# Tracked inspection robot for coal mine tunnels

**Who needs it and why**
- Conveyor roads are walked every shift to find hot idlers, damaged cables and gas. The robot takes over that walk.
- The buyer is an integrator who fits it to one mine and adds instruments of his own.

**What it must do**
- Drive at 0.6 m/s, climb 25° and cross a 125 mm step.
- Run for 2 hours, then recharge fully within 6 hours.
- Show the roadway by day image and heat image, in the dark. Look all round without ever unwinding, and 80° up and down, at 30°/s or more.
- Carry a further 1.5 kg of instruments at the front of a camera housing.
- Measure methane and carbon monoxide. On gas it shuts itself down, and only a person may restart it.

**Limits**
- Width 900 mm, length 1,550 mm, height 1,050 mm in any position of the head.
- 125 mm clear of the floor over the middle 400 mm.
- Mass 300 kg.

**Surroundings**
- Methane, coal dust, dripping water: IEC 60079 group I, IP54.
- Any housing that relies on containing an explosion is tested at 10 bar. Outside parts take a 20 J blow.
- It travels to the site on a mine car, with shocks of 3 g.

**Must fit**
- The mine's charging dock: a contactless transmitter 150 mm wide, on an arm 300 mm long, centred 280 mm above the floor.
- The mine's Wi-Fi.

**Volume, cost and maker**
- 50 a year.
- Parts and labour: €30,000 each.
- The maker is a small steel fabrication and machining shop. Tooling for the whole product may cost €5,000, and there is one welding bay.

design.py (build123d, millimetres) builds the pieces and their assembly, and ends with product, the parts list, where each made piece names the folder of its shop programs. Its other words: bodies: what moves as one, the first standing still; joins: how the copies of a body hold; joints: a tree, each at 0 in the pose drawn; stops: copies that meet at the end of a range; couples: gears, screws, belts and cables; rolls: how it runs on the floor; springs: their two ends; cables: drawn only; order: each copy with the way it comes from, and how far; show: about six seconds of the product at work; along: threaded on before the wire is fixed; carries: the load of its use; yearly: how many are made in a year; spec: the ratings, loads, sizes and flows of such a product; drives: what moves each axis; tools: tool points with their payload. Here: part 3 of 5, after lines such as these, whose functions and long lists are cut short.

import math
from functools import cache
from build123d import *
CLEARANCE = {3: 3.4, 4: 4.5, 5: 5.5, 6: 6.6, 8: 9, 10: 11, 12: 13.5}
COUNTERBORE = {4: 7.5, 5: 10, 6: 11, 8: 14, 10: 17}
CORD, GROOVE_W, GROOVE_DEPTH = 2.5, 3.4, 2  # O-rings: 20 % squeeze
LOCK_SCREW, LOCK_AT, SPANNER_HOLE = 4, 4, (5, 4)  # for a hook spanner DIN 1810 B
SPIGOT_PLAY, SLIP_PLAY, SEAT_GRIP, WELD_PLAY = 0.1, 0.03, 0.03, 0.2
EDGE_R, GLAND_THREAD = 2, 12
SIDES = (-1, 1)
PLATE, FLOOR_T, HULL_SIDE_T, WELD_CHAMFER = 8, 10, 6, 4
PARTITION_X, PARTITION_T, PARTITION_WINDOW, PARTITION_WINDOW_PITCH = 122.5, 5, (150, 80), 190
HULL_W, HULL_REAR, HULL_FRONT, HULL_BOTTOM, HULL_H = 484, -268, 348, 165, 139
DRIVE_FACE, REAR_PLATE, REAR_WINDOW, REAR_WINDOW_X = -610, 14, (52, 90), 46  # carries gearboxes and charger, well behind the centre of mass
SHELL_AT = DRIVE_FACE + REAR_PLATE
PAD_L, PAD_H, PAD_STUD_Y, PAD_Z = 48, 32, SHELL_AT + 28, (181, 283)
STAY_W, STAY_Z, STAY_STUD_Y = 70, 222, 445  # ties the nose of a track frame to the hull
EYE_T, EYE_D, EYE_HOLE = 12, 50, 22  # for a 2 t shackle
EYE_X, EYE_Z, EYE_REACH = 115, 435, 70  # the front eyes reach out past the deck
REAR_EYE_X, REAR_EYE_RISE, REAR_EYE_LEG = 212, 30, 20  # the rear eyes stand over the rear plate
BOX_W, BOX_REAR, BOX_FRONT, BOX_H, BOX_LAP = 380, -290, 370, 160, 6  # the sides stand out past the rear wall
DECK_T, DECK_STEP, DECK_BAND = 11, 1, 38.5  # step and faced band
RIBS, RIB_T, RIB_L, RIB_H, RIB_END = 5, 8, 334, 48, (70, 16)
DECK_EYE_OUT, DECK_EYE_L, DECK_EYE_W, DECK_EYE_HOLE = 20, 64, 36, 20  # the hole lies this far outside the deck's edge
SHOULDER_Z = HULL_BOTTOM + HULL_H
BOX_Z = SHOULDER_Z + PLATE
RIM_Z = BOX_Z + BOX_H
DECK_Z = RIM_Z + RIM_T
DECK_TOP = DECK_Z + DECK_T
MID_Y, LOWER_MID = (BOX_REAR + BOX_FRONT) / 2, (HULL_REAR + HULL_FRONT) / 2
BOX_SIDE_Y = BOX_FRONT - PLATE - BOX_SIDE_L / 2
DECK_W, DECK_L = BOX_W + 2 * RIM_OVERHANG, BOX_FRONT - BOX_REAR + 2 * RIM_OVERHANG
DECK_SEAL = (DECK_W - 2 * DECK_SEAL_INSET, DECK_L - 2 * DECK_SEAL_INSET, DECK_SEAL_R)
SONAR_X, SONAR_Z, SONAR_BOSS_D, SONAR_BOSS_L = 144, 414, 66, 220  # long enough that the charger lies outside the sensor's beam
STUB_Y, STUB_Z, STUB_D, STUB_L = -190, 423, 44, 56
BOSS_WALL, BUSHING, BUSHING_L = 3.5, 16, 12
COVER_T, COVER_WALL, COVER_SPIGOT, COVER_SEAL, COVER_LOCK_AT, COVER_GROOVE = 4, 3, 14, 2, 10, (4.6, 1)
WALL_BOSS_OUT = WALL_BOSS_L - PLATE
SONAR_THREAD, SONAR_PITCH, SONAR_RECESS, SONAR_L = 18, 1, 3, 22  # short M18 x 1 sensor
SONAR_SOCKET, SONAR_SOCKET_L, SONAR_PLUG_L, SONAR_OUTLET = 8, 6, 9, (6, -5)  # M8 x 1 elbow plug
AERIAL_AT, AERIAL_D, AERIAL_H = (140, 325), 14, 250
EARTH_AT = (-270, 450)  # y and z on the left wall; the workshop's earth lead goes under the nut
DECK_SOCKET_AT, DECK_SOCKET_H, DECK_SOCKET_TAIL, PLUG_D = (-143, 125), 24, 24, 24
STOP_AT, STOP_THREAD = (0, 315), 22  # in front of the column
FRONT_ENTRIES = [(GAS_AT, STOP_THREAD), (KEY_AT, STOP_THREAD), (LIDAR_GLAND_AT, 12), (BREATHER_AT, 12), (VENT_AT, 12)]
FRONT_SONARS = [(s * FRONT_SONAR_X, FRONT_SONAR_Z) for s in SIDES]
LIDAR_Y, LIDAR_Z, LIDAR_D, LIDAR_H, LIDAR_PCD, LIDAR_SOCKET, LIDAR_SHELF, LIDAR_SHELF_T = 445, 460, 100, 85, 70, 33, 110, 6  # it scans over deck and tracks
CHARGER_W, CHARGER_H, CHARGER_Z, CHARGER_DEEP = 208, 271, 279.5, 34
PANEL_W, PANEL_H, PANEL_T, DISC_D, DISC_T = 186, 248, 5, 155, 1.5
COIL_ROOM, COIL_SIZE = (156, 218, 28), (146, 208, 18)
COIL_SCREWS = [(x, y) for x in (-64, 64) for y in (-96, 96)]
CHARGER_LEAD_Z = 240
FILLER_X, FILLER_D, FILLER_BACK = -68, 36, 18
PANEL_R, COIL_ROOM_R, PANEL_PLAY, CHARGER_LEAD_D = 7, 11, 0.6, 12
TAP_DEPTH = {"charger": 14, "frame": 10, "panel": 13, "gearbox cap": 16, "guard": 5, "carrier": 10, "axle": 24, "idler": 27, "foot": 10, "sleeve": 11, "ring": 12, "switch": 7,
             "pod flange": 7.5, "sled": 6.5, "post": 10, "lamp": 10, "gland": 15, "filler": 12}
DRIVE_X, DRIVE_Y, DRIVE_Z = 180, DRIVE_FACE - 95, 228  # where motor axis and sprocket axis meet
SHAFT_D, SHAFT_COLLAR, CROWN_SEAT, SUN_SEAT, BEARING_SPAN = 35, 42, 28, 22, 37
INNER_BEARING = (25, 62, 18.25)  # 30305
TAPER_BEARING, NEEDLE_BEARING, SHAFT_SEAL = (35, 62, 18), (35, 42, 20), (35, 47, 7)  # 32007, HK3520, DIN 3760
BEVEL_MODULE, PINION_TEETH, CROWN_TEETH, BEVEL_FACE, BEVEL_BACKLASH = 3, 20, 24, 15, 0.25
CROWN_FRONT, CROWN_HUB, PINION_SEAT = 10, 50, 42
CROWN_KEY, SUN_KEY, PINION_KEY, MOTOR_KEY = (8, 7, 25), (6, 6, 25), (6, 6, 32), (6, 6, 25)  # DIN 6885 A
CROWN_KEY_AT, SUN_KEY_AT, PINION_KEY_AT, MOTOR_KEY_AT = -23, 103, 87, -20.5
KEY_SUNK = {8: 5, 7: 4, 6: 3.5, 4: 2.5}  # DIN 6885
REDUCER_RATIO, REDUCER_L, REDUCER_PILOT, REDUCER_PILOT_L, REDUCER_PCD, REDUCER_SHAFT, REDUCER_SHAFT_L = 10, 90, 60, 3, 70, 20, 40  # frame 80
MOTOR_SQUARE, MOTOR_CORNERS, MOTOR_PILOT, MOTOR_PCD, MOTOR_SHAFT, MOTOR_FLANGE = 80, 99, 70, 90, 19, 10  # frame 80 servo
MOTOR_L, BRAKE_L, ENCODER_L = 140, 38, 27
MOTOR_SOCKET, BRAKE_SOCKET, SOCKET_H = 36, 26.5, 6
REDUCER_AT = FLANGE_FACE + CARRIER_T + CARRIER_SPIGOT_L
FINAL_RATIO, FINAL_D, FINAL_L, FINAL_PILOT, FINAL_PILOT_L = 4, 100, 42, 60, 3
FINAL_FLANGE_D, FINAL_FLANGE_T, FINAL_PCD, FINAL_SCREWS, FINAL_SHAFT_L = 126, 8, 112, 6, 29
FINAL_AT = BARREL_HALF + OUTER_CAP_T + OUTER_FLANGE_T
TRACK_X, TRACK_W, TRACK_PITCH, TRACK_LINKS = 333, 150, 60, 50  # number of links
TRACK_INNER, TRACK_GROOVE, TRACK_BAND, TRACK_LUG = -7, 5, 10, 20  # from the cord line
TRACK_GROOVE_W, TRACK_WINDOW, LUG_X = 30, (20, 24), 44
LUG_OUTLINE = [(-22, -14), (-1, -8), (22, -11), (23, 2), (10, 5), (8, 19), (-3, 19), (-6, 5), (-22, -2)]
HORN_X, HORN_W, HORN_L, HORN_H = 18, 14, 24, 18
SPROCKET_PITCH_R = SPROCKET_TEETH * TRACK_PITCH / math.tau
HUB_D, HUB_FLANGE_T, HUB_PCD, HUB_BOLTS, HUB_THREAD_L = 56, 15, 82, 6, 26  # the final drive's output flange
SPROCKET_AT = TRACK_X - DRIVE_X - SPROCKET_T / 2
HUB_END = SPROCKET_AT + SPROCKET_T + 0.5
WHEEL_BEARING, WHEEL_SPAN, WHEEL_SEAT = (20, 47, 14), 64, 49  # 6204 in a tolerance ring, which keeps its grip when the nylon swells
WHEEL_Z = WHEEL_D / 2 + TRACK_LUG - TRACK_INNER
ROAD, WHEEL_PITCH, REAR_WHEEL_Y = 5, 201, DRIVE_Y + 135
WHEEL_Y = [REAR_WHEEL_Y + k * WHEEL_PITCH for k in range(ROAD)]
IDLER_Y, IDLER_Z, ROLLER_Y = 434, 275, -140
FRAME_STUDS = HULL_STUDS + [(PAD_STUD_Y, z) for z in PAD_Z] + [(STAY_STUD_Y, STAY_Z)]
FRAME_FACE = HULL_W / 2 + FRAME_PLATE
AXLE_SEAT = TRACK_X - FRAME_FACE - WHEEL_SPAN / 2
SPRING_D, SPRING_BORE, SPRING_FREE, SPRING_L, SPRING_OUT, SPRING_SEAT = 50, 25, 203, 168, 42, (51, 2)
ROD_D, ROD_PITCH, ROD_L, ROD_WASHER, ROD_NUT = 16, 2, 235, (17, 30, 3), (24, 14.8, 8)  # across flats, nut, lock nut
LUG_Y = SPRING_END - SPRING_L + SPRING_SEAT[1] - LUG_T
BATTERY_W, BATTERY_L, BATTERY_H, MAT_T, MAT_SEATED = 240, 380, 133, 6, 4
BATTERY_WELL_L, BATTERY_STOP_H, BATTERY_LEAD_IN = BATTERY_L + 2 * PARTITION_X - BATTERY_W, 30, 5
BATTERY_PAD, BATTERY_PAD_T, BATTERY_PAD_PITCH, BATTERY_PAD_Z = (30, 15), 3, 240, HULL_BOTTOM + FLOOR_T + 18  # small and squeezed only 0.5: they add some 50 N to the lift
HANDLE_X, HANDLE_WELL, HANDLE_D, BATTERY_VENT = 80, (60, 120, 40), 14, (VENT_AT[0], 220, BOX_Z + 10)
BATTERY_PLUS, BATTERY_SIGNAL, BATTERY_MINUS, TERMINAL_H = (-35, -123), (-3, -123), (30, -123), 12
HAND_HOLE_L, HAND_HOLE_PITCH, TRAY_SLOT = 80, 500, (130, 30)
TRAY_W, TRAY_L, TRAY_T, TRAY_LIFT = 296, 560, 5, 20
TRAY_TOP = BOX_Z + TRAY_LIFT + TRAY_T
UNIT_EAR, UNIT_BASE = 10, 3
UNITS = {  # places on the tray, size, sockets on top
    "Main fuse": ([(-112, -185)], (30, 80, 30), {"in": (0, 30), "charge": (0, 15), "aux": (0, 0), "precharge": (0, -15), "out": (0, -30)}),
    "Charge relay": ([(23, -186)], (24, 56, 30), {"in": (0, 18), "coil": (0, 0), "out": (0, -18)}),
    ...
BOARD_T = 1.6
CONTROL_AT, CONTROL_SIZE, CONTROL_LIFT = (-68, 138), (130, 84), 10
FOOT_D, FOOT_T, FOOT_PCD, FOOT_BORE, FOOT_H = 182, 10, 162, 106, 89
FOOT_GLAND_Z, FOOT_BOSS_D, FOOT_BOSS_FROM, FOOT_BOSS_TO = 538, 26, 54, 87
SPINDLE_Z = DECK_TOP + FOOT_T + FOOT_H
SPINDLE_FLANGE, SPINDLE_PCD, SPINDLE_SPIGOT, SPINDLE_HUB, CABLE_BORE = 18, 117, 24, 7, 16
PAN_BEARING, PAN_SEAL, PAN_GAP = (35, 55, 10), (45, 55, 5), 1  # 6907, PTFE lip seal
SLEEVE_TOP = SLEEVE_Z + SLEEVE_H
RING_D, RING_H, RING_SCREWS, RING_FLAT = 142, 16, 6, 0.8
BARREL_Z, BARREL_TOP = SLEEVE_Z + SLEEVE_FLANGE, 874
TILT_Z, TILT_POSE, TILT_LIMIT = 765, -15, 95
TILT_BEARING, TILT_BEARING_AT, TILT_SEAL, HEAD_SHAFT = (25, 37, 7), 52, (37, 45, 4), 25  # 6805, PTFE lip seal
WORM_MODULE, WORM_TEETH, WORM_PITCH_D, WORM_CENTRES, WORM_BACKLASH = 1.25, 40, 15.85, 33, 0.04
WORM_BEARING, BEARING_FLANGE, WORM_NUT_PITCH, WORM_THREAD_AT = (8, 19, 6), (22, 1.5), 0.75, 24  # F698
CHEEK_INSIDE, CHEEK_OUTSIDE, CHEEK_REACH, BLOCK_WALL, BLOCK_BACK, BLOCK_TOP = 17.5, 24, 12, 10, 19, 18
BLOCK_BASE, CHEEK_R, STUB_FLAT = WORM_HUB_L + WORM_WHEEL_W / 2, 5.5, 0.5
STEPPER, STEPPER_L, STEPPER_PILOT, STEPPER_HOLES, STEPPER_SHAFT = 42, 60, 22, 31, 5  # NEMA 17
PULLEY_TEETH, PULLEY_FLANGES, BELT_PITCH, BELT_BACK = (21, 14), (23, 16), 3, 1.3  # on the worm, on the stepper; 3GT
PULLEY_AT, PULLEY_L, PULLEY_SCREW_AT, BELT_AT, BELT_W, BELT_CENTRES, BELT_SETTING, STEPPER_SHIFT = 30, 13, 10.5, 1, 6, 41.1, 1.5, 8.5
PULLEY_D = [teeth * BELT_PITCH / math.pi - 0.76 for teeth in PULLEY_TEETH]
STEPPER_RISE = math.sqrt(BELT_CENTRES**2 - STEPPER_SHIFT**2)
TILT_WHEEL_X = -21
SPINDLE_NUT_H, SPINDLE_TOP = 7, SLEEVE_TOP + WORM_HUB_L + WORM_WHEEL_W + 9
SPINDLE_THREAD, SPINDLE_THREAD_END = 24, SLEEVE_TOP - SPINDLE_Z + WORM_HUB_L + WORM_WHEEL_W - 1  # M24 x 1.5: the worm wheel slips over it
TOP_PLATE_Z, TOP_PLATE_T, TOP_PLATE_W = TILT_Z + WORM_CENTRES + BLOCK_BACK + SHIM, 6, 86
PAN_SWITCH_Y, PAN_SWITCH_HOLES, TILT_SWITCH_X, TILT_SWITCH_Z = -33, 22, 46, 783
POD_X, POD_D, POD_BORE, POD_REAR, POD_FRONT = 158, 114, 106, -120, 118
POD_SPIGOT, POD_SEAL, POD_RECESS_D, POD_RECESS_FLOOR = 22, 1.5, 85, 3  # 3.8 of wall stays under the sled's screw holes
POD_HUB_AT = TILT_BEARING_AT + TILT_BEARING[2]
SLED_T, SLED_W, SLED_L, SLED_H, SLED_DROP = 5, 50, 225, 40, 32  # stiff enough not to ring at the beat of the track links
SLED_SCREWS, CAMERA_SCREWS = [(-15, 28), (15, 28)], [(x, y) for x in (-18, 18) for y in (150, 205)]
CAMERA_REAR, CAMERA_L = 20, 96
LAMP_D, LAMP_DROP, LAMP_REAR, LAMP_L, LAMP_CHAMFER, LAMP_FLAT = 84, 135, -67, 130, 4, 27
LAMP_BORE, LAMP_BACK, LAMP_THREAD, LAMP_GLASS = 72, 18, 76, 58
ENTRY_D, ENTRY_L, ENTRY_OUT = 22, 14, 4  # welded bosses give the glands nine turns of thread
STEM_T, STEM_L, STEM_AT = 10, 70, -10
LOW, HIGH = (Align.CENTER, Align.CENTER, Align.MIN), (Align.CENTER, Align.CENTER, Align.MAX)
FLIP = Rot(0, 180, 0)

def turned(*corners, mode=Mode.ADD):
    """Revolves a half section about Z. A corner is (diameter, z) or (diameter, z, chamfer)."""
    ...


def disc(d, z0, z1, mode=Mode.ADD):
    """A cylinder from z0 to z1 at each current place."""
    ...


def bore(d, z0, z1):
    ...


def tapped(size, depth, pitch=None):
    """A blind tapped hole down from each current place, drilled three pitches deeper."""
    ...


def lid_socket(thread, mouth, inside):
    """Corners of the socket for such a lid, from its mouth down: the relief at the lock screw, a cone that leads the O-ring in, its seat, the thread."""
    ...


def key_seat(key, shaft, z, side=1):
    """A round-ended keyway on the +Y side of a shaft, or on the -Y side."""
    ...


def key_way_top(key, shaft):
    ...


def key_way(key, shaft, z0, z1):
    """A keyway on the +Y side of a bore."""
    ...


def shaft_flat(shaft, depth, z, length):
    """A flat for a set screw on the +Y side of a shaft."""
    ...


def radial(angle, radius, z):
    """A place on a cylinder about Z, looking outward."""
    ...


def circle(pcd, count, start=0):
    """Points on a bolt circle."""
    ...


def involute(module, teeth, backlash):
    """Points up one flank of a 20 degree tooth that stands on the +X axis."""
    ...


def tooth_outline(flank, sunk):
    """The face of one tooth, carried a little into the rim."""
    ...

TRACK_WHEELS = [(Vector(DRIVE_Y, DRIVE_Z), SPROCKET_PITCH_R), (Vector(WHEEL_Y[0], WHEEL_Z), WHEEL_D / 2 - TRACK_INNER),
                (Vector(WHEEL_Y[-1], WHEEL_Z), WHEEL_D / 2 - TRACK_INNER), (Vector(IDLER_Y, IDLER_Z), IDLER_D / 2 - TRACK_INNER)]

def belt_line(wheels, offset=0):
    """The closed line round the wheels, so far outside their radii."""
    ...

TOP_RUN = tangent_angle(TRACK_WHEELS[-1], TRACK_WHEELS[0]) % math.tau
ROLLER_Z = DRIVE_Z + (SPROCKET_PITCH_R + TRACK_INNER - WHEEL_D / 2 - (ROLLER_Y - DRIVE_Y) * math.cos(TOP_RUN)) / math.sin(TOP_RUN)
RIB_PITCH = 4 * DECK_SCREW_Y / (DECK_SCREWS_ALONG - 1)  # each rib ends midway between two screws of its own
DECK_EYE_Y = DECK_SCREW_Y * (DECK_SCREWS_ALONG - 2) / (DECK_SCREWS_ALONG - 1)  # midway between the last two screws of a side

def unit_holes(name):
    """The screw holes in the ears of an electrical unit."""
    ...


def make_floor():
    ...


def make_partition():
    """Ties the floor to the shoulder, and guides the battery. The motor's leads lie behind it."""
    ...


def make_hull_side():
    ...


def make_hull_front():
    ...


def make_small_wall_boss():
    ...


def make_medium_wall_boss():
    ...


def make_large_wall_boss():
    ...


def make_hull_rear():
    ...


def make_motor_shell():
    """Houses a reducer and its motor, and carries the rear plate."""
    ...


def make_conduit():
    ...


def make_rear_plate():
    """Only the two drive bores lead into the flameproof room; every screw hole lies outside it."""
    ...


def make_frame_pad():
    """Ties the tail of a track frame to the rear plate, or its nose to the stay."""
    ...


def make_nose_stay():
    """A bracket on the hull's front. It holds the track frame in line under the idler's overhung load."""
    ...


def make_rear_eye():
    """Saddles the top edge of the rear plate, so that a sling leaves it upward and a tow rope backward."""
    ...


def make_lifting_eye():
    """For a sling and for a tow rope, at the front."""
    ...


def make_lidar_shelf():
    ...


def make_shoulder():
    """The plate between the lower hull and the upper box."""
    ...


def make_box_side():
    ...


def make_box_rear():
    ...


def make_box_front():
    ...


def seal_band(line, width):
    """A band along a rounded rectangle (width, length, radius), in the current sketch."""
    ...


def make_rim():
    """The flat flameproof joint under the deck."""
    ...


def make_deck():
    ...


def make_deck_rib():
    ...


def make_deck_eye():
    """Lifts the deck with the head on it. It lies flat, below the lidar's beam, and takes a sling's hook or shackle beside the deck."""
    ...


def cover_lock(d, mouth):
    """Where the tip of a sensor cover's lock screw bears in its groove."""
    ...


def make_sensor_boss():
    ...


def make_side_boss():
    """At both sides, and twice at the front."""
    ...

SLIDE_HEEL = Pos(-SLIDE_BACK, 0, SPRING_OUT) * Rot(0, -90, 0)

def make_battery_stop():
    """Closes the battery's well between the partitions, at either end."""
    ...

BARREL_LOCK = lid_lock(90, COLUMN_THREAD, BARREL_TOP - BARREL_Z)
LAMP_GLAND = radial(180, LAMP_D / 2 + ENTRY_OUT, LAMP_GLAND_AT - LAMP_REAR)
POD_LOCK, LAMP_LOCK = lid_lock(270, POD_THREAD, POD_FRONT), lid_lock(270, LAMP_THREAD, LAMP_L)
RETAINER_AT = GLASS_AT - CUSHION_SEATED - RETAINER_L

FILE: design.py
@cache
def make_sled():
    """Carries a camera on the pod's cap. Y looks forward."""
    with BuildPart() as sled:
        with BuildSketch(Plane.YZ) as profile:
            Polygon((0, 0), (SLED_L, 0), (SLED_L, SLED_T), (SLED_T, SLED_T), (SLED_T, SLED_H), (0, SLED_H), align=None)
            fillet(profile.vertices().sort_by_distance((0, 0, 0))[0], 2 * SLED_T)
            fillet(profile.vertices().sort_by_distance((SLED_T, SLED_T, 0))[0], SLED_T)
        extrude(amount=SLED_W / 2, both=True)
        with Locations(CAMERA_SCREWS):
            bore(CLEARANCE[3], 0, SLED_T)
        with Locations([Pos(x, 0, z) * Rot(-90, 0, 0) for x, z in SLED_SCREWS]):
            bore(CLEARANCE[4], 0, SLED_T)
    return sled.part


@cache
def make_lamp_body():
    with BuildPart() as body:
        turned((0, 0), (LAMP_D, 0, LAMP_CHAMFER), (LAMP_D, LAMP_L, 0.5), *lid_socket(LAMP_THREAD, LAMP_L, LAMP_BORE), (LAMP_BORE, LAMP_BACK), (0, LAMP_BACK))
        with Locations((0, LAMP_FLAT)):
            Box(LAMP_D, LAMP_D, LAMP_CHAMFER, align=(Align.CENTER, Align.MIN, Align.MIN), mode=Mode.SUBTRACT)
        with Locations((0, 0, LAMP_BACK)):
            tapped(6, TAP_DEPTH["lamp"])
        with Locations(LAMP_GLAND):
            bore(ENTRY_D + WELD_PLAY, 0, -ENTRY_L)
        with Locations(LAMP_LOCK):
            bore(LOCK_SCREW, -1, 6)
    return body.part


@cache
def make_lamp_stem():
    with BuildPart() as stem:
        with BuildSketch():
            Rectangle(STEM_L, LAMP_DROP - (POD_D + LAMP_D) / 2, align=(Align.CENTER, Align.MIN))
        extrude(amount=STEM_T)
    return stem.part


# ================================================================ standard parts
SCREW_HEAD = {3: 5.5, 4: 7, 5: 8.5, 6: 10, 8: 13, 10: 16, 12: 18}
BUTTON_HEAD = {3: 5.7, 5: 9.5}
WELD_COLLAR = {8: (9, 2.5), 12: (13.5, 4)}  # ISO 13918 RD
HEX_KEY = {3: 2.5, 4: 3, 5: 4, 6: 5, 8: 6, 10: 8, 12: 10}
HEXAGON = {8: (13, 5.3, 6.8), 10: (16, 6.4, 8.4), 12: (18, 7.5, 10.8)}  # across flats, head, nut


def hexagon(across, z0, z1, mode=Mode.ADD):
    with BuildSketch(Plane.XY.offset(z0)) as outline:
        RegularPolygon(across / 2, 6, major_radius=False)
    extrude(outline.sketch, z1 - z0, mode=mode)


@cache
def make_cap_screw(size, length):
    with BuildPart() as screw:
        turned((0, -length), (size, -length, min(0.12 * size, 0.6)), (size, 0), (SCREW_HEAD[size], 0), (SCREW_HEAD[size], size, size / 10), (0, size))
        hexagon(HEX_KEY[size], 0.45 * size, size, Mode.SUBTRACT)
    return screw.part


@cache
def make_button_screw(size, length):
    head = BUTTON_HEAD[size]
    with BuildPart() as screw:
        turned((0, -length), (size, -length, 0.12 * size), (size, 0), (head, 0), (head, 0.08 * size), (0.9 * head, 0.22 * size), (0.76 * size, 0.55 * size), (0, 0.55 * size))
        hexagon(0.6 * size, 0.2 * size, size, Mode.SUBTRACT)
    return screw.part


@cache
def make_set_screw(size, length):
    with BuildPart() as screw:
        turned((0, -length), (size, -length, min(0.12 * size, 0.6)), (size, 0), (0, 0))
        hexagon(size / 2, -size / 2, 0, Mode.SUBTRACT)
    return screw.part


@cache
def make_hex_bolt(size, length):
    with BuildPart() as bolt:
        turned((0, -length), (size, -length, 0.6), (size, 0), (0, 0))
        hexagon(HEXAGON[size][0], 0, HEXAGON[size][1])
    return bolt.part


@cache
def make_lock_nut(size):
    across, _, height = HEXAGON[size]
    with BuildPart() as nut:
        hexagon(across, 0, height)
        turned((0, height), (0.94 * across, height), (0.8 * across, height + 0.3 * size), (0, height + 0.3 * size))
        bore(size, 0, 2 * height)
    return nut.part


@cache
def make_rod_nut(height):
    with BuildPart() as nut:
        hexagon(ROD_NUT[0], 0, height)
        bore(ROD_D, 0, height)
    return nut.part


@cache
def make_tension_rod():
    with BuildPart() as rod:
        turned((0, -ROD_L), (ROD_D, -ROD_L, 0.6), (ROD_D, 0), (0, 0))
    return rod.part


@cache
def make_recoil_spring():
    with BuildPart() as spring:
        disc(SPRING_D - 1, 0, SPRING_L)
        bore(SPRING_BORE + 1, 0, SPRING_L)
    return spring.part


@cache
def make_weld_stud(size, length):
    collar, height = WELD_COLLAR[size]
    with BuildPart() as stud:
        turned((0, 0), (collar, 0), (collar, height, 0.4), (size, height), (size, length, 0.6), (0, length))
    return stud.part


@cache
def make_standoff(size, length, stud):
    with BuildPart() as standoff:
        hexagon(size + 3, 0, length)
        disc(size, -stud, 0)
        bore(size, length, length - min(length - 2, 10))
    return standoff.part


@cache
def make_gland(size):
    across, height = {12: (15, 22), 16: (19, 25)}[size]
    with BuildPart() as gland:
        disc(size, -GLAND_THREAD, 5.5)
        hexagon(across, 0, 3.5)
        turned((0, 5.5), (1.11 * across, 5.5), (1.11 * across, height - 5), (0.8 * across, height), (0, height))
        bore(size / 2 + 0.5, -GLAND_THREAD, height)
    return gland.part


@cache
def make_o_ring(hole):
    with BuildPart() as ring:
        Torus((hole + CORD) / 2, CORD / 2)
    return ring.part


@cache
def make_cord_seal(line):
    with BuildPart() as seal:
        with BuildSketch():
            seal_band(line, CORD)
        extrude(amount=CORD)
        fillet(seal.edges().filter_by(Axis.Z, reverse=True), 0.45 * CORD)
    return seal.part


@cache
def make_inner_ring(hole, outside, width):
    with BuildPart() as ring:
        disc(hole + 0.32 * (outside - hole), 0, width)
        bore(hole, 0, width)
    return ring.part


@cache
def make_outer_ring(hole, outside, width, flange=None):
    inside, land = hole + 0.32 * (outside - hole) + 0.06, outside - 0.24 * (outside - hole)
    with BuildPart() as ring:
        turned((inside, 0.3), (land, 0.3), (land, 0), (outside, 0), (outside, width), (land, width), (land, width - 0.3), (inside, width - 0.3))
        if flange:
            turned((outside, width - flange[1]), (flange[0], width - flange[1]), (flange[0], width), (outside, width))
    return ring.part


@cache
def make_plain_ring(hole, outside, width):
    with BuildPart() as ring:
        turned((hole, 0), (outside, 0, 0.4), (outside, width, 0.4), (hole, width))
    return ring.part


@cache
def make_lip_seal(shaft, outside, width):
    """A narrow PTFE-faced lip in a press-in case; it drags about 0.3 N m."""
    with BuildPart() as seal:
        turned((shaft + 2, 0.5), (shaft - 0.25, width / 2 - 0.4), (shaft - 0.25, width / 2), (shaft + 2, width - 0.5), (shaft + 2, width), (outside, width, 0.3), (outside, 0, 0.3), (shaft + 2, 0))
    return seal.part


@cache
def make_end_cover(outside, width):
    with BuildPart() as cover:
        turned((outside - 4, 0), (outside, 0, 0.4), (outside, width, 0.4), (0, width), (0, width - 2), (outside - 4, width - 2))
    return cover.part


@cache
def make_dowel(d, length):
    with BuildPart() as pin:
        turned((0, 0), (d, 0, 0.4), (d, length, 0.4), (0, length))
    return pin.part


@cache
def make_washer(hole, outside, thickness):
    with BuildPart() as washer:
        disc(outside, 0, thickness)
        bore(hole, 0, thickness)
    return washer.part


@cache
def make_key(width, height, length):
    with BuildPart() as key:
        with BuildSketch():
            SlotOverall(length, width)
        extrude(amount=height)
    return key.part


@cache
def make_worm_nut():
    with BuildPart() as nut:
        hexagon(HEXAGON[8][0], 0, 4)
        bore(8, 0, 4)
    return nut.part


@cache
def make_cone_screw(size, length):
    with BuildPart() as screw:
        turned((0, -length), (size, size / 2 - length), (size, 0), (0, 0))
        hexagon(size / 2, -size / 2, 0, Mode.SUBTRACT)
    return screw.part


@cache
def make_spindle_nut():
    """Preloads the pan bearings through the keyed worm wheel, whose set screw then keeps the setting."""
    with BuildPart() as nut:
        turned((SPINDLE_THREAD, 0), (38, 0, 1), (38, SPINDLE_NUT_H, 1), (SPINDLE_THREAD, SPINDLE_NUT_H))
        with PolarLocations(19, 4):
            Box(4, 5, SPINDLE_NUT_H, align=LOW, mode=Mode.SUBTRACT)
    return nut.part


@cache
def make_grommet(hole, sheet):
    lip = hole / 6
    with BuildPart() as grommet:
        turned((hole - lip, -2, 0.5), (hole + lip, -2), (hole + lip, 0), (hole, 0), (hole, sheet), (hole + lip, sheet), (hole + lip, sheet + 2), (hole - lip, sheet + 2, 0.5))
    return grommet.part


@cache
def make_tray_grommet():
    length, width = TRAY_SLOT
    with BuildPart() as strip:
        for z, height, lip in ((-1.5, 1.5, 6), (0, TRAY_T, 0), (TRAY_T, 1.5, 6)):
            with BuildSketch(Plane.XY.offset(z)):
                SlotOverall(length + lip, width + lip)
                SlotOverall(length - 3, width - 3, mode=Mode.SUBTRACT)
            extrude(amount=height)
    return strip.part


@cache
def make_pane(d, thickness):
    with BuildPart() as pane:
        turned((0, 0), (d, 0, 0.5), (d, thickness, 0.5), (0, thickness))
    return pane.part


# ================================================================ bought units
@cache
def make_track():
    """An endless rubber track: sprocket windows between two rows of T lugs, and guide horns inside."""
    cord = belt_line(TRACK_WHEELS)
    first = (math.pi / 2 - TOP_RUN) * SPROCKET_PITCH_R / cord.length

    def link(k):
        along = (first + k / TRACK_LINKS) % 1
        point, way = cord.position_at(along), cord.tangent_at(along)
        return Plane((0, point.X, point.Y), x_dir=(1, 0, 0), z_dir=(0, way.Y, -way.X))

    def band(inner, outer):
        return Plane.YZ * Face(belt_line(TRACK_WHEELS, outer), [belt_line(TRACK_WHEELS, inner)])

    with BuildPart() as tread:
        with BuildSketch(Plane.XY.offset(TRACK_GROOVE)) as lugs:
            with PolarLocations(LUG_X, 2):
                Polygon(*LUG_OUTLINE, align=None)
            fillet(lugs.vertices(), 3)
        extrude(amount=TRACK_LUG)
        with BuildSketch(Plane.YZ.offset(-HORN_W / 2)):
            Polygon((-HORN_L / 2, TRACK_INNER + 2), (-HORN_L / 5, TRACK_INNER - HORN_H), (HORN_L / 5, TRACK_INNER - HORN_H), (HORN_L / 2, TRACK_INNER + 2), align=None)
        horn = extrude(amount=HORN_W, mode=Mode.PRIVATE)
        with GridLocations(2 * HORN_X, 0, 2, 1):
            add(horn)
    with BuildPart() as track:
        extrude(band(TRACK_INNER, TRACK_BAND), TRACK_W / 2, both=True)
        extrude(band(TRACK_GROOVE, TRACK_LUG), TRACK_GROOVE_W / 2, both=True, mode=Mode.SUBTRACT)
        with Locations([link(k + 0.5) for k in range(TRACK_LINKS)]):
            Box(*TRACK_WINDOW, 2 * TRACK_LUG, mode=Mode.SUBTRACT)
        with Locations([link(k) for k in range(TRACK_LINKS)]):
            add(tread.part)
        extrude(band(TRACK_LUG, 2 * TRACK_LUG), TRACK_W, both=True, mode=Mode.SUBTRACT)
    return track.part

def bevel_teeth(teeth, mate, start):
    """A straight bevel gear's rim and teeth, with the cone's apex at the origin."""
    cone, radius = math.atan2(teeth, mate), BEVEL_MODULE * teeth / 2
    distance = radius / math.sin(cone)
    back_radius, toe = radius / math.cos(cone), 1 - BEVEL_FACE / distance
    heel = Plane((0, 0, distance / math.cos(cone)), x_dir=(math.cos(cone), 0, -math.sin(cone)), z_dir=(math.sin(cone), 0, math.cos(cone)))
    section = (heel * tooth_outline(involute(BEVEL_MODULE, 2 * back_radius / BEVEL_MODULE, BEVEL_BACKLASH), 1)).face()
    tooth = Solid.make_loft([section.outer_wire(), scale(section, toe, about=(0, 0, 0), mode=Mode.PRIVATE).face().outer_wire()])
    root, rim = (heel.from_local_coords((back_radius - depth * BEVEL_MODULE, 0)) for depth in (1.25, 2.5))
    with BuildPart() as gear:
        turned((0, toe * root.Z), (2 * toe * root.X, toe * root.Z), (2 * root.X, root.Z), (2 * rim.X, rim.Z), (0, rim.Z))
        with PolarLocations(0, teeth, start):
            add(tooth)
    return gear.part


@cache
def make_crown_gear():
    teeth, reach = bevel_teeth(CROWN_TEETH, PINION_TEETH, 180 / CROWN_TEETH), key_way_top(CROWN_KEY, CROWN_SEAT)
    with BuildPart() as gear:
        add(teeth)
        disc(CROWN_HUB, BEARING_SPAN - 8, BEARING_SPAN)
        disc(SHAFT_COLLAR, CROWN_FRONT, BEARING_SPAN)
        bore(CROWN_SEAT + 0.02, 0, BEARING_SPAN)
        Box(CROWN_KEY[0], 2 * reach, BEARING_SPAN, align=LOW, mode=Mode.SUBTRACT)
    return gear.part


@cache
def make_pinion():
    """Bought with its crown gear as a matched set; the long hub is ground to order for the needle bearing."""
    end, teeth = REDUCER_AT - 4, bevel_teeth(PINION_TEETH, CROWN_TEETH, 0)
    with BuildPart() as gear:
        add(teeth)
        disc(NEEDLE_BEARING[0] - SLIP_PLAY, PINION_SEAT - 4, end)
        bore(REDUCER_SHAFT, REDUCER_AT - REDUCER_SHAFT_L - 0.5, end)
        key_way(PINION_KEY, REDUCER_SHAFT, REDUCER_AT - REDUCER_SHAFT_L, end)
        bore(CLEARANCE[6], 0, end)
        bore(COUNTERBORE[6], 0, PINION_SEAT)
    return gear.part


def motor_square(z0, z1, relieved=False):
    with BuildSketch(Plane.XY.offset(z0)) as outline:
        Rectangle(MOTOR_SQUARE, MOTOR_SQUARE)
        Circle(MOTOR_CORNERS / 2, mode=Mode.INTERSECT)
        if relieved:
            with PolarLocations(MOTOR_PCD / 2 + 2, 4, 45):
                Circle(8, mode=Mode.SUBTRACT)
    extrude(outline.sketch, z1 - z0)


@cache
def make_reducer_case():
    with BuildPart() as case:
        disc(REDUCER_PILOT - SLIP_PLAY, -REDUCER_PILOT_L, 0)
        disc(MOTOR_SQUARE - 1, 0, REDUCER_L)
        motor_square(REDUCER_L - 35, REDUCER_L)
        turned((0, -REDUCER_PILOT_L), (25.06, -REDUCER_PILOT_L), (25.06, 10), (60.06, 10), (60.06, REDUCER_L - 40), (34.06, REDUCER_L - 40), (34.06, REDUCER_L - 4),
               (MOTOR_PILOT, REDUCER_L - 4), (MOTOR_PILOT, REDUCER_L), (0, REDUCER_L), mode=Mode.SUBTRACT)
        with PolarLocations(REDUCER_PCD / 2, 4, 45):
            bore(6, 0, 12)
        with PolarLocations(MOTOR_PCD / 2, 4, 45):
            bore(5, REDUCER_L - 14, REDUCER_L)
    return case.part


@cache
def make_reducer_output():
    with BuildPart() as carrier:
        turned((0, -REDUCER_SHAFT_L), (REDUCER_SHAFT, -REDUCER_SHAFT_L, 0.5), (REDUCER_SHAFT, -4), (25, -4), (25, 10.05), (60, 10.05), (60, 35), (0, 35))
        key_seat(PINION_KEY, REDUCER_SHAFT, PINION_KEY_AT - REDUCER_AT)
        bore(6, -REDUCER_SHAFT_L, 18 - REDUCER_SHAFT_L)
    return carrier.part


@cache
def make_reducer_input():
    with BuildPart() as hub:
        turned((0, 35.1), (60, 35.1), (60, REDUCER_L - 40.05), (34, REDUCER_L - 40.05), (34, REDUCER_L - 6), (MOTOR_SHAFT, REDUCER_L - 6, 0.5), (MOTOR_SHAFT, REDUCER_L - 36), (0, REDUCER_L - 36))
        key_way(MOTOR_KEY, MOTOR_SHAFT, REDUCER_L - 35, REDUCER_L)
    return hub.part


@cache
def make_final_drive_case():
    with BuildPart() as case:
        turned((36.06, -FINAL_PILOT_L), (FINAL_PILOT - SLIP_PLAY, -FINAL_PILOT_L, 0.5), (FINAL_PILOT - SLIP_PLAY, 0), (FINAL_FLANGE_D, 0, 0.5), (FINAL_FLANGE_D, FINAL_FLANGE_T, 0.5), (FINAL_D, FINAL_FLANGE_T),
               (FINAL_D, FINAL_L, 1), (70.06, FINAL_L), (70.06, 38), (84.06, 38), (84.06, 8), (36.06, 8))
        with PolarLocations(FINAL_PCD / 2, FINAL_SCREWS):
            bore(CLEARANCE[6], 0, FINAL_FLANGE_T)
    return case.part


@cache
def make_final_drive_input():
    with BuildPart() as sun:
        turned((SUN_SEAT, -2, 0.5), (36, -2), (36, 8.05), (50, 8.05), (50, 14), (36, 14), (36, FINAL_SHAFT_L + 4), (0, FINAL_SHAFT_L + 4), (0, FINAL_SHAFT_L + 1), (SUN_SEAT, FINAL_SHAFT_L + 1))
        key_way(SUN_KEY, SUN_SEAT, -2, FINAL_SHAFT_L + 1)
    return sun.part


@cache
def make_final_drive_output():
    """With its bolts out the sprocket runs free on the spigot, behind the end washer: so a dead robot is towed, with its brakes shut and its hull closed."""
    seat, end, spigot = SPROCKET_AT - FINAL_AT, HUB_END - FINAL_AT, HUB_D - SPIGOT_PLAY
    with BuildPart() as carrier:
        turned((0, FINAL_SHAFT_L + 4.1), (36.1, FINAL_SHAFT_L + 4.1), (36.1, 14.1), (50.1, 14.1), (50.1, 8.05), (84, 8.05), (84, 37.95), (70, 37.95), (70, seat - HUB_FLANGE_T),
               (FINAL_D, seat - HUB_FLANGE_T, 1), (FINAL_D, seat, 1), (spigot, seat), (spigot, end, 1), (0, end))
        bore(12, end - HUB_THREAD_L, end)
        with PolarLocations(HUB_PCD / 2, HUB_BOLTS):
            bore(8, seat - HUB_FLANGE_T, seat)
    return carrier.part


@cache
def make_drive_motor():
    with BuildPart() as stator:
        disc(MOTOR_PILOT - SLIP_PLAY, -3, 0)
        motor_square(0, MOTOR_FLANGE)
        motor_square(MOTOR_FLANGE, MOTOR_L, relieved=True)
        turned((0, -3), (MOTOR_SHAFT + 0.06, -3), (MOTOR_SHAFT + 0.06, 14), (45, 14), (45, MOTOR_L - 14), (12.06, MOTOR_L - 14), (12.06, MOTOR_L), (0, MOTOR_L), mode=Mode.SUBTRACT)
        with PolarLocations(MOTOR_PCD / 2, 4, 45):
            bore(CLEARANCE[5], 0, MOTOR_FLANGE)
        with Locations((0, MOTOR_SOCKET, MOTOR_L)):
            Box(16, 8, SOCKET_H, align=LOW)
    return stator.part


@cache
def make_motor_rotor():
    with BuildPart() as rotor:
        turned((0, -35), (MOTOR_SHAFT, -35, 0.5), (MOTOR_SHAFT, 14.05), (44, 14.05), (44, MOTOR_L - 14.05), (12, MOTOR_L - 14.05), (12, MOTOR_L + BRAKE_L + 14), (0, MOTOR_L + BRAKE_L + 14))
        key_seat(MOTOR_KEY, MOTOR_SHAFT, MOTOR_KEY_AT)
    return rotor.part


@cache
def make_motor_brake():
    with BuildPart() as brake:
        turned((12.2, 0), (62, 0), (62, BRAKE_L, 1), (12.2, BRAKE_L))
        with Locations((0, BRAKE_SOCKET, BRAKE_L)):
            Box(8, 6, SOCKET_H, align=LOW)
    return brake.part


@cache
def make_motor_encoder():
    with BuildPart() as encoder:
        turned((12.2, 0), (44, 0), (44, ENCODER_L, 2), (12, ENCODER_L), (12, ENCODER_L + SOCKET_H), (0, ENCODER_L + SOCKET_H), (0, 15), (12.2, 15))
    return encoder.part


@cache
def make_battery():
    with BuildPart() as battery:
        with BuildSketch():
            RectangleRounded(BATTERY_W, BATTERY_L, 8)
        extrude(amount=BATTERY_H)
        chamfer(battery.edges().group_by(Axis.Z)[0], BATTERY_LEAD_IN)
        with Locations([(s * HANDLE_X, 0, BATTERY_H) for s in SIDES]):  # a sunk handle for each hand
            Box(*HANDLE_WELL, align=HIGH, mode=Mode.SUBTRACT)
            with Locations(Pos(0, 0, -HANDLE_D / 2 - 1) * Rot(90, 0, 0)):
                Cylinder(HANDLE_D / 2, HANDLE_WELL[1])
        with Locations([(x, y - MID_Y, BATTERY_H) for x, y in (BATTERY_PLUS, BATTERY_MINUS)]):
            Box(34, 18, TERMINAL_H, align=LOW)
        with Locations((BATTERY_SIGNAL[0], BATTERY_SIGNAL[1] - MID_Y, BATTERY_H)):
            Box(16, 12, TERMINAL_H, align=LOW)  # remote switch and CAN
        with Locations((BATTERY_VENT[0], BATTERY_VENT[1] - MID_Y, BATTERY_H)):
            Box(14, 14, 16, align=(Align.CENTER, Align.MAX, Align.MIN))  # the relief valve of the gas-tight case, with its hose elbow
    return battery.part


@cache
def make_unit(name, fins=0):
    """An electrical unit in its case, with screw ears and keyed sockets on top."""
    _, (width, length, height), sockets = UNITS[name]
    with BuildPart() as unit:
        with BuildSketch():
            RectangleRounded(width, length + 2 * UNIT_EAR, 2)
            with Locations(unit_holes(name)):
                Circle(CLEARANCE[4] / 2, mode=Mode.SUBTRACT)
        extrude(amount=UNIT_BASE)
        with BuildSketch():
            RectangleRounded(width, length, 3)
        extrude(amount=height)
        if fins:
            with Locations((0, length / 4, height)):
                with GridLocations(width / (fins + 1), 0, fins, 1):
                    Box(2, length / 2 - 6, SOCKET_H, align=LOW)
        with Locations([(x, y, height) for x, y in sockets.values()]):
            Box(20, 12, SOCKET_H, align=LOW)
    return unit.part


@cache
def make_charging_coil():
    width, length, height = COIL_SIZE
    with BuildPart() as coil:
        with BuildSketch():
            RectangleRounded(width, length, 8)
            with Locations(COIL_SCREWS):
                Circle(CLEARANCE[4] / 2, mode=Mode.SUBTRACT)
        extrude(amount=UNIT_BASE)
        disc(width - 2, 0, height)
    return coil.part


@cache
def make_potting():
    with BuildPart() as resin:
        with BuildSketch():
            RectangleRounded(*COIL_ROOM[:2], COIL_ROOM_R)
        extrude(amount=COIL_ROOM[2] - PANEL_T)
        add(make_charging_coil(), mode=Mode.SUBTRACT)
        with Locations(COIL_SCREWS):
            bore(SCREW_HEAD[4], 0, UNIT_BASE + 4)
    return resin.part


@cache
def make_fill_plug():
    with BuildPart() as plug:
        turned((0, -9), (12, -9, 0.6), (12, 0), (FILLER_D, 0), (FILLER_D, 3), (FILLER_D - 4, 8), (16, 11), (0, 11))
    return plug.part


@cache
def make_breather():
    with BuildPart() as plug:
        turned((0, -20), (8, -20, 0.6), (8, -GLAND_THREAD), (12, -GLAND_THREAD, 0.6), (12, 0), (18, 0), (18, 18, 2), (0, 18))
        hexagon(19, 0, 6)
    return plug.part


@cache
def make_bushing():
    with BuildPart() as bushing:
        turned((0, -GLAND_THREAD), (BUSHING, -GLAND_THREAD, 0.6), (BUSHING, BUSHING_L, 1), (0, BUSHING_L))
        hexagon(22, 0, 6)
        bore(4, -GLAND_THREAD, BUSHING_L)
    return bushing.part


@cache
def make_deck_socket():
    with BuildPart() as receptacle:
        turned((0, -DECK_SOCKET_TAIL), (13, -DECK_SOCKET_TAIL), (13, -GLAND_THREAD), (16, -GLAND_THREAD, 0.6), (16, 0), (20, 0), (20, DECK_SOCKET_H, 0.6), (0, DECK_SOCKET_H))
        hexagon(22, 0, 5)
    return receptacle.part


@cache
def make_head_plug():
    """An elbow plug with a coupling nut; the cable leaves toward -Y."""
    seat, elbow = DECK_SOCKET_H - GLAND_THREAD, FOOT_GLAND_Z - DECK_TOP
    with BuildPart() as plug:
        turned((20, seat), (PLUG_D + 2, seat, 1), (PLUG_D + 2, DECK_SOCKET_H + 4, 1), (PLUG_D - 6, DECK_SOCKET_H + 4), (PLUG_D - 6, elbow + 9, 3), (0, elbow + 9), (0, DECK_SOCKET_H), (20, DECK_SOCKET_H))
        with Locations(Pos(0, 0, elbow) * Rot(90, 0, 0)):
            disc(14, 0, PLUG_D)
    return plug.part


@cache
def make_sonar():
    tail = SONAR_SOCKET_L - SONAR_L
    with BuildPart() as sensor:
        turned((0, -SONAR_L), (SONAR_SOCKET, -SONAR_L), (SONAR_SOCKET, tail), (SONAR_THREAD, tail, 0.6), (SONAR_THREAD, 0), (21, 0), (21, 5, 0.5), (14, 5), (14, 4), (0, 4))
    return sensor.part


@cache
def make_sensor_plug():
    """An elbow plug with a coupling nut; the lead leaves toward +X."""
    with BuildPart() as plug:
        turned((0, -SONAR_PLUG_L), (9, -SONAR_PLUG_L, 1), (9, -1), (11, -1), (11, SONAR_SOCKET_L - 1, 0.5), (SONAR_SOCKET, SONAR_SOCKET_L - 1), (SONAR_SOCKET, 0), (0, 0))
        with Locations(radial(0, 0, SONAR_OUTLET[1])):
            disc(5, 0, SONAR_OUTLET[0])
    return plug.part


@cache
def make_aerial():
    with BuildPart() as aerial:
        turned((0, -20), (9, -20), (9, -10), (16, -10, 0.6), (16, 0), (20, 0), (20, 14), (AERIAL_D, 24), (AERIAL_D, AERIAL_H, 3), (0, AERIAL_H))
    return aerial.part


@cache
def make_stop_button():
    with BuildPart() as button:
        turned((0, -34), (19, -34), (19, -12), (STOP_THREAD, -12, 0.6), (STOP_THREAD, 0), (32, 0), (32, 12, 1), (18, 12), (18, 24), (40, 24), (40, 38, 5), (0, 38))
    return button.part


@cache
def make_key_switch():
    with BuildPart() as switch:
        turned((0, -34), (19, -34), (19, -12), (STOP_THREAD, -12, 0.6), (STOP_THREAD, 0), (32, 0), (32, 12, 1), (20, 12), (20, 20, 1), (0, 20))
        with Locations((0, 0, 20)):
            Box(2, 9, 8, align=HIGH, mode=Mode.SUBTRACT)
    return switch.part


@cache
def make_gas_detector():
    with BuildPart() as detector:
        turned((0, -20), (14, -20), (14, -12), (STOP_THREAD, -12, 0.6), (STOP_THREAD, 0), (36, 0), (36, 48, 2), (26, 48), (26, 46), (0, 46))
    return detector.part


@cache
def make_lidar():
    with BuildPart() as lidar:
        turned((0, 0), (LIDAR_D, 0), (LIDAR_D, 48, 2), (84, 48), (78, LIDAR_H - 8), (84, LIDAR_H - 8), (84, LIDAR_H, 2), (0, LIDAR_H))
        with PolarLocations(LIDAR_PCD / 2, 4, 45):
            bore(6, 0, 11)
        with Locations(radial(180, LIDAR_D / 2, LIDAR_SOCKET)):
            disc(12, -2, SOCKET_H)
    return lidar.part


@cache
def make_stepper():
    with BuildPart() as motor:
        with BuildSketch() as outline:
            Rectangle(STEPPER, STEPPER)
            chamfer(outline.vertices(), 4)
        extrude(amount=-STEPPER_L)
        disc(STEPPER_PILOT, 0, 2)
        bore(STEPPER_SHAFT + 0.04, 2 - STEPPER_L, 2)
        bore(22.4, -8, 8 - STEPPER_L)
        with GridLocations(STEPPER_HOLES, STEPPER_HOLES, 2, 2):
            bore(3, 0, -6)
    return motor.part


@cache
def make_stepper_rotor():
    with BuildPart() as rotor:
        disc(STEPPER_SHAFT - 0.02, 3 - STEPPER_L, 20)
        disc(22, -8.05, 8.05 - STEPPER_L)
        shaft_flat(STEPPER_SHAFT, STUB_FLAT, 12, 16)
    return rotor.part


@cache
def make_pulley(k):
    """The worm's (0) or the stepper's (1)."""
    d, flange = PULLEY_D[k], PULLEY_FLANGES[k]
    with BuildPart() as pulley:
        disc(13, 0, PULLEY_L)
        disc(flange, 0, BELT_W + 2 * BELT_AT)
        with BuildSketch(Plane.XY.offset(BELT_AT - 0.3)):
            Circle(flange)
            Circle(d / 2, mode=Mode.SUBTRACT)
            with PolarLocations(d / 2 - 0.3, PULLEY_TEETH[k]):
                Circle(0.85)
        extrude(amount=BELT_W + 0.6, mode=Mode.SUBTRACT)
        bore(STEPPER_SHAFT, 0, PULLEY_L)
        with Locations(radial(90, 6.5, PULLEY_SCREW_AT)):
            bore(3, 0, -5)
    return pulley.part


@cache
def make_belt():
    pulleys = [(Vector(0, y), d / 2) for y, d in zip((0, BELT_CENTRES), PULLEY_D)]
    with BuildPart() as belt:
        extrude(Face(belt_line(pulleys, BELT_BACK), [belt_line(pulleys)]), BELT_W, dir=(0, 0, 1))
    return belt.part


@cache
def make_slip_ring():
    with BuildPart() as stator:
        turned((0, -36), (CABLE_BORE - 0.1, -36, 0.5), (CABLE_BORE - 0.1, 0), (19, 0), (19, 2), (8.06, 2), (8.06, -4), (10.2, -4), (10.2, -30), (0, -30))
    return stator.part


@cache
def make_slip_ring_rotor():
    """Its own leads turn it with the head."""
    with BuildPart() as rotor:
        turned((0, -29.95), (10, -29.95), (10, -4.05), (8, -4.05), (8, 8), (0, 8))
    return rotor.part


@cache
def make_pan_switch():
    """Reads the set screw's hole in the worm wheel's hub."""
    with BuildPart() as switch:
        Box(12, 16, 11, align=LOW)
        with BuildSketch():
            with Locations((0, -4)):
                SlotCenterToCenter(PAN_SWITCH_HOLES, 8)
                with GridLocations(PAN_SWITCH_HOLES, 0, 2, 1):
                    Circle(CLEARANCE[3] / 2, mode=Mode.SUBTRACT)
        extrude(amount=UNIT_BASE)
    return switch.part


TILT_SWITCH_L = 42


@cache
def make_tilt_switch():
    with BuildPart() as switch:
        disc(5, 0, TILT_SWITCH_L)
        hexagon(7, TOP_PLATE_Z + TOP_PLATE_T - TILT_SWITCH_Z, TOP_PLATE_Z + TOP_PLATE_T - TILT_SWITCH_Z + 3)
    return switch.part


SLED_AT = POD_REAR + POD_RECESS_FLOOR


def camera_module(width, body, lens):
    """On the sled, in the sled's frame."""
    rear, axis = CAMERA_REAR - SLED_AT, SLED_DROP - SLED_T
    with BuildPart() as camera:
        with Locations((0, rear)):
            Box(width, body, axis + lens / 2 + 2, align=(Align.CENTER, Align.MIN, Align.MIN))
        with Locations(Pos(0, rear, axis) * Rot(-90, 0, 0)):
            disc(lens, 0, CAMERA_L)
            bore(lens - 8, CAMERA_L - 2, CAMERA_L)
            Box(20, 20, 3, align=HIGH)
        with Locations(CAMERA_SCREWS):
            bore(3, 0, 6)
    return camera.part


@cache
def make_zoom_camera():
    return camera_module(52, 84, 48)


@cache
def make_thermal_camera():
    return camera_module(46, 74, 40)


@cache
def make_lamp_module():
    front = LAMP_L - LAMP_BACK + RETAINER_AT - 2
    with BuildPart() as module:
        turned((0, -8), (6, -8, 0.6), (6, 0), (26, 0), (26, 50), (64.6, 54), (64.6, front), (52, front), (20, front - 24), (0, front - 24))
    return module.part


# ================================================================ places
def facing(origin, z_dir, x_dir):
    return Location(Plane(origin, x_dir=x_dir, z_dir=z_dir))


def outboard(side, x, y, z):
    """Z looks out to that side, Y up."""
    return facing((side * x, y, z), (side, 0, 0), (0, side, 0))


def forward(x, y, z):
    return facing((x, y, z), (0, 1, 0), (-1, 0, 0))


def rearward(x, y, z):
    return facing((x, y, z), (0, -1, 0), (1, 0, 0))


def keyed(key, shaft, z, side=1):
    """The floor of a keyway."""
    return facing((0, side * (shaft / 2 - KEY_SUNK[key[1]]), z), (0, side, 0), (0, 0, 1))


def on(z):
    return Pos(0, 0, z)


ACROSS, ALONG_X = Plane.YZ.location, Rot(0, 90, 0)
CHARGER = rearward(0, DRIVE_FACE, CHARGER_Z)
SONAR_BOSSES = [rearward(s * SONAR_X, BOX_REAR, SONAR_Z) for s in SIDES]
SIDE_BOSSES = [outboard(s, BOX_W / 2, STUB_Y, STUB_Z) for s in SIDES] + [forward(x, BOX_FRONT, z) for x, z in FRONT_SONARS]  # the front pair
COVERS = [p * on(SONAR_BOSS_L - COVER_T) for p in SONAR_BOSSES] + [p * on(STUB_L - COVER_T) for p in SIDE_BOSSES]  # rear, sides, front
COVER_LOCKS = [p * cover_lock(SONAR_BOSS_D, 0) for p in COVERS[:2]] + [p * cover_lock(STUB_D, 0) for p in COVERS[2:]]
INNER_BOSSES = [p * on(-PLATE) * FLIP for p in SONAR_BOSSES + SIDE_BOSSES] + [forward(0, HULL_REAR + PLATE, CHARGER_LEAD_Z)]
FRONT_BOSSES = [forward(x, BOX_FRONT, z) for (x, z), _ in FRONT_ENTRIES]
*BUSHINGS, CHARGER_GLAND = (p * on(WALL_BOSS_OUT) for p in INNER_BOSSES)
GAS_DETECTOR, KEY_SWITCH, LIDAR_GLAND, *BREATHERS = (p * on(WALL_BOSS_OUT) for p in FRONT_BOSSES)
SONARS = [p * on(COVER_T - SONAR_RECESS) for p in COVERS]
SHAFTS = [outboard(s, DRIVE_X, DRIVE_Y, DRIVE_Z) for s in SIDES]
INLINE = [forward(s * DRIVE_X, DRIVE_Y, DRIVE_Z) for s in SIDES]
SHAFT_BEARINGS = [(p * turn * on(BEARING_SPAN), size) for p in SHAFTS for turn, size in ((FLIP, INNER_BEARING), (Location(), TAPER_BEARING))]
STATIONS = [[outboard(s, FRAME_FACE, y, WHEEL_Z) for y in WHEEL_Y] + [outboard(s, FRAME_FACE, ROLLER_Y, ROLLER_Z), outboard(s, FRAME_FACE, IDLER_Y, IDLER_Z)] for s in SIDES]
AXLES = STATIONS[0] + STATIONS[1]  # on each side: the road wheels, the carrier roller, the idler
ROAD_AXLES = STATIONS[0][:ROAD] + STATIONS[1][:ROAD]
WHEEL_BEARINGS = [p * on(AXLE_SEAT + z) for p in AXLES for z in (0, WHEEL_SPAN - WHEEL_BEARING[2])]
SLIDES = [facing((s * FRAME_FACE, IDLER_Y, IDLER_Z), (s, 0, 0), (0, 1, 0)) for s in SIDES]
TENSIONERS = [rearward(s * (FRAME_FACE + SPRING_OUT), LUG_Y, IDLER_Z) for s in SIDES]  # behind the lug, on the spring's axis
RECOIL_SPRINGS = [p * SLIDE_HEEL * on(-SPRING_SEAT[1]) for p in SLIDES]
BATTERY_PADS = [outboard(-s, -PARTITION_X, MID_Y + end * BATTERY_PAD_PITCH / 2, BATTERY_PAD_Z) for s in SIDES for end in SIDES]
BATTERY_PADS += [face(0, MID_Y + end * BATTERY_WELL_L / 2, BATTERY_PAD_Z) for end, face in zip(SIDES, (forward, rearward))]
FOOT_STUDS = circle(FOOT_PCD, 4, 45)
RING_PLACES = [on(BARREL_Z) * radial(360 * k / RING_SCREWS, RING_D / 2 - RING_FLAT, RING_H / 2) for k in range(RING_SCREWS)]
PAN_BEARINGS = [on(SPINDLE_Z + SPINDLE_FLANGE + SPINDLE_HUB), on(SLEEVE_TOP - PAN_BEARING[2])]
TILT_BEARINGS = [outboard(s, TILT_BEARING_AT, 0, TILT_Z) for s in SIDES]
TILTED = on(TILT_Z) * Rot(TILT_POSE, 0, 0)
WORM_WHEELS = [on(SLEEVE_TOP + BLOCK_BASE), TILTED * Pos(TILT_WHEEL_X, 0, 0) * ACROSS]  # pan, tilt
WORM_BLOCKS = [p * Pos(0, WORM_CENTRES) for p in (WORM_WHEELS[0], Pos(TILT_WHEEL_X, 0, TILT_Z) * ACROSS)]
WORM_TURNS = [Rot(0, 0, 180 + pose * WORM_TEETH) for pose in (0, TILT_POSE)]
WORMS = [p * ALONG_X * turn for p, turn in zip(WORM_BLOCKS, WORM_TURNS)]
WORM_BEARINGS = [p * ALONG_X * end * on(CHEEK_OUTSIDE + BEARING_FLANGE[1] - WORM_BEARING[2]) for p in WORM_BLOCKS for end in (FLIP, Location())]
STEPPERS = [p * Pos(CHEEK_OUTSIDE, s * STEPPER_SHIFT, STEPPER_RISE) * ALONG_X for p, s in zip(WORM_BLOCKS, SIDES)]
ROTORS = [p * turn for p, turn in zip(STEPPERS, WORM_TURNS)]
PULLEYS = [p for worm, rotor in zip(WORMS, ROTORS) for p in (worm * on(PULLEY_AT), rotor * on(PULLEY_AT - CHEEK_OUTSIDE))]
BELT_LEAN = math.degrees(math.asin(STEPPER_SHIFT / BELT_CENTRES))
POD_HUBS = [TILTED * outboard(s, POD_HUB_AT, 0, 0) * Rot(0, 0, 180) for s in SIDES]
PODS = [TILTED * forward(s * POD_X, 0, 0) for s in SIDES]  # camera, thermal
POD_TOPS = [TILTED * Pos(s * POD_X, 0, 0) for s in SIDES]
SLEDS = [p * facing((0, -SLED_DROP, SLED_AT), (0, 1, 0), (-1, 0, 0)) for p in PODS]
LAMP = PODS[0] * Pos(0, -LAMP_DROP, LAMP_REAR)
FOOT_GLAND = outboard(-1, FOOT_BOSS_TO, 0, FOOT_GLAND_Z)
LOCKS = [on(BARREL_Z) * BARREL_LOCK, *[p * POD_LOCK for p in PODS], LAMP * LAMP_LOCK]
CONTROL_TOP = TRAY_TOP + CONTROL_LIFT + BOARD_T

if __name__ == "__main__":
    assembly = Compound(children=[
        Pos(0, LOWER_MID, HULL_BOTTOM) * make_floor(),  # Floor-1
        rearward(0, HULL_REAR + PLATE, HULL_BOTTOM) * make_hull_rear(),  # Hull rear-1
        *[forward(s * DRIVE_X, SHELL_AT, DRIVE_Z) * make_motor_shell() for s in SIDES],  # Motor shell
        forward(0, SHELL_AT, CHARGER_LEAD_Z) * make_conduit(),  # Conduit-1
        rearward(0, SHELL_AT, HULL_BOTTOM) * make_rear_plate(),  # Rear plate-1
        *[Pos(s * (HULL_W - PLATE) / 2 - PLATE / 2, SHELL_AT, z) * ACROSS * make_frame_pad() for s in SIDES for z in PAD_Z],  # Frame pad
        *[Pos(s * (HULL_W - PLATE) / 2 - PLATE / 2, STAY_STUD_Y - PAD_L / 2, STAY_Z) * ACROSS * make_frame_pad() for s in SIDES],  # Frame pad
        *[facing((s * (HULL_W / 2 - PLATE), HULL_FRONT, STAY_Z + s * PLATE / 2), (0, 0, -s), (-s, 0, 0)) * make_nose_stay() for s in SIDES],  # Nose stay
        *[Pos(s * EYE_X - EYE_T / 2, BOX_FRONT, EYE_Z) * ACROSS * make_lifting_eye() for s in SIDES],  # Lifting eye
        *[Pos(s * REAR_EYE_X - EYE_T / 2, SHELL_AT, SHOULDER_Z) * ACROSS * make_rear_eye() for s in SIDES],  # Rear eye
        Pos(0, LIDAR_Y, LIDAR_Z - LIDAR_SHELF_T) * make_lidar_shelf(),  # Lidar shelf-1
        *[outboard(s, HULL_W / 2 - HULL_SIDE_T, LOWER_MID, HULL_BOTTOM) * make_hull_side() for s in SIDES],  # Hull side
        forward(0, HULL_FRONT - PLATE, HULL_BOTTOM) * make_hull_front(),  # Hull front-1
        *[Pos(s * (PARTITION_X + PARTITION_T / 2) - PARTITION_T / 2, LOWER_MID, HULL_BOTTOM + FLOOR_T) * ACROSS * make_partition() for s in SIDES],  # Partition
        *[face(0, MID_Y + end * BATTERY_WELL_L / 2, HULL_BOTTOM + FLOOR_T) * make_battery_stop() for end, face in zip(SIDES, (rearward, forward))],  # Battery stop
        on(SHOULDER_Z) * make_shoulder(),  # Shoulder-1
        *[Pos(s * (BOX_W - PLATE) / 2 - PLATE / 2, BOX_SIDE_Y, BOX_Z) * ACROSS * make_box_side() for s in SIDES],  # Box side
        rearward(0, BOX_REAR + PLATE, BOX_Z) * make_box_rear(),  # Box rear-1
        forward(0, BOX_FRONT - PLATE, BOX_Z) * make_box_front(),  # Box front-1
        Pos(0, MID_Y, RIM_Z) * make_rim(),  # Rim-1

        *[p * make_large_wall_boss() for p in FRONT_BOSSES[:2]],  # Large wall boss
        *[p * make_small_wall_boss() for p in FRONT_BOSSES[2:]],  # Small wall boss
        *[p * make_medium_wall_boss() for p in INNER_BOSSES],  # Medium wall boss
        *[p * make_sensor_boss() for p in SONAR_BOSSES],  # Sensor boss
        *[p * make_side_boss() for p in SIDE_BOSSES],  # Side boss
        *[outboard(s, HULL_W / 2, y, z) * make_weld_stud(12, 30) for s in SIDES for y, z in FRAME_STUDS],  # Frame stud
        outboard(-1, BOX_W / 2, *EARTH_AT) * make_weld_stud(8, 15),  # Earth stud-1
        outboard(-1, BOX_W / 2 + 3, *EARTH_AT) * make_lock_nut(8),  # Earth nut-1
        Pos(0, MID_Y, DECK_Z - GROOVE_DEPTH) * make_cord_seal(DECK_SEAL),  # Deck seal-1
        Pos(0, MID_Y, DECK_Z) * make_deck(),  # Deck-1
        *[Pos(0, MID_Y + k * RIB_PITCH - RIB_T / 2, DECK_Z - DECK_STEP) * Rot(-90, 0, 0) * make_deck_rib() for k in range(-(RIBS // 2), RIBS // 2 + 1)],  # Deck rib
        *[Pos(s * (DECK_W / 2 + DECK_EYE_OUT), MID_Y + end * DECK_EYE_Y, DECK_TOP) * Rot(0, 0, 90 - s * 90) * make_deck_eye() for s in SIDES for end in SIDES],  # Deck eye
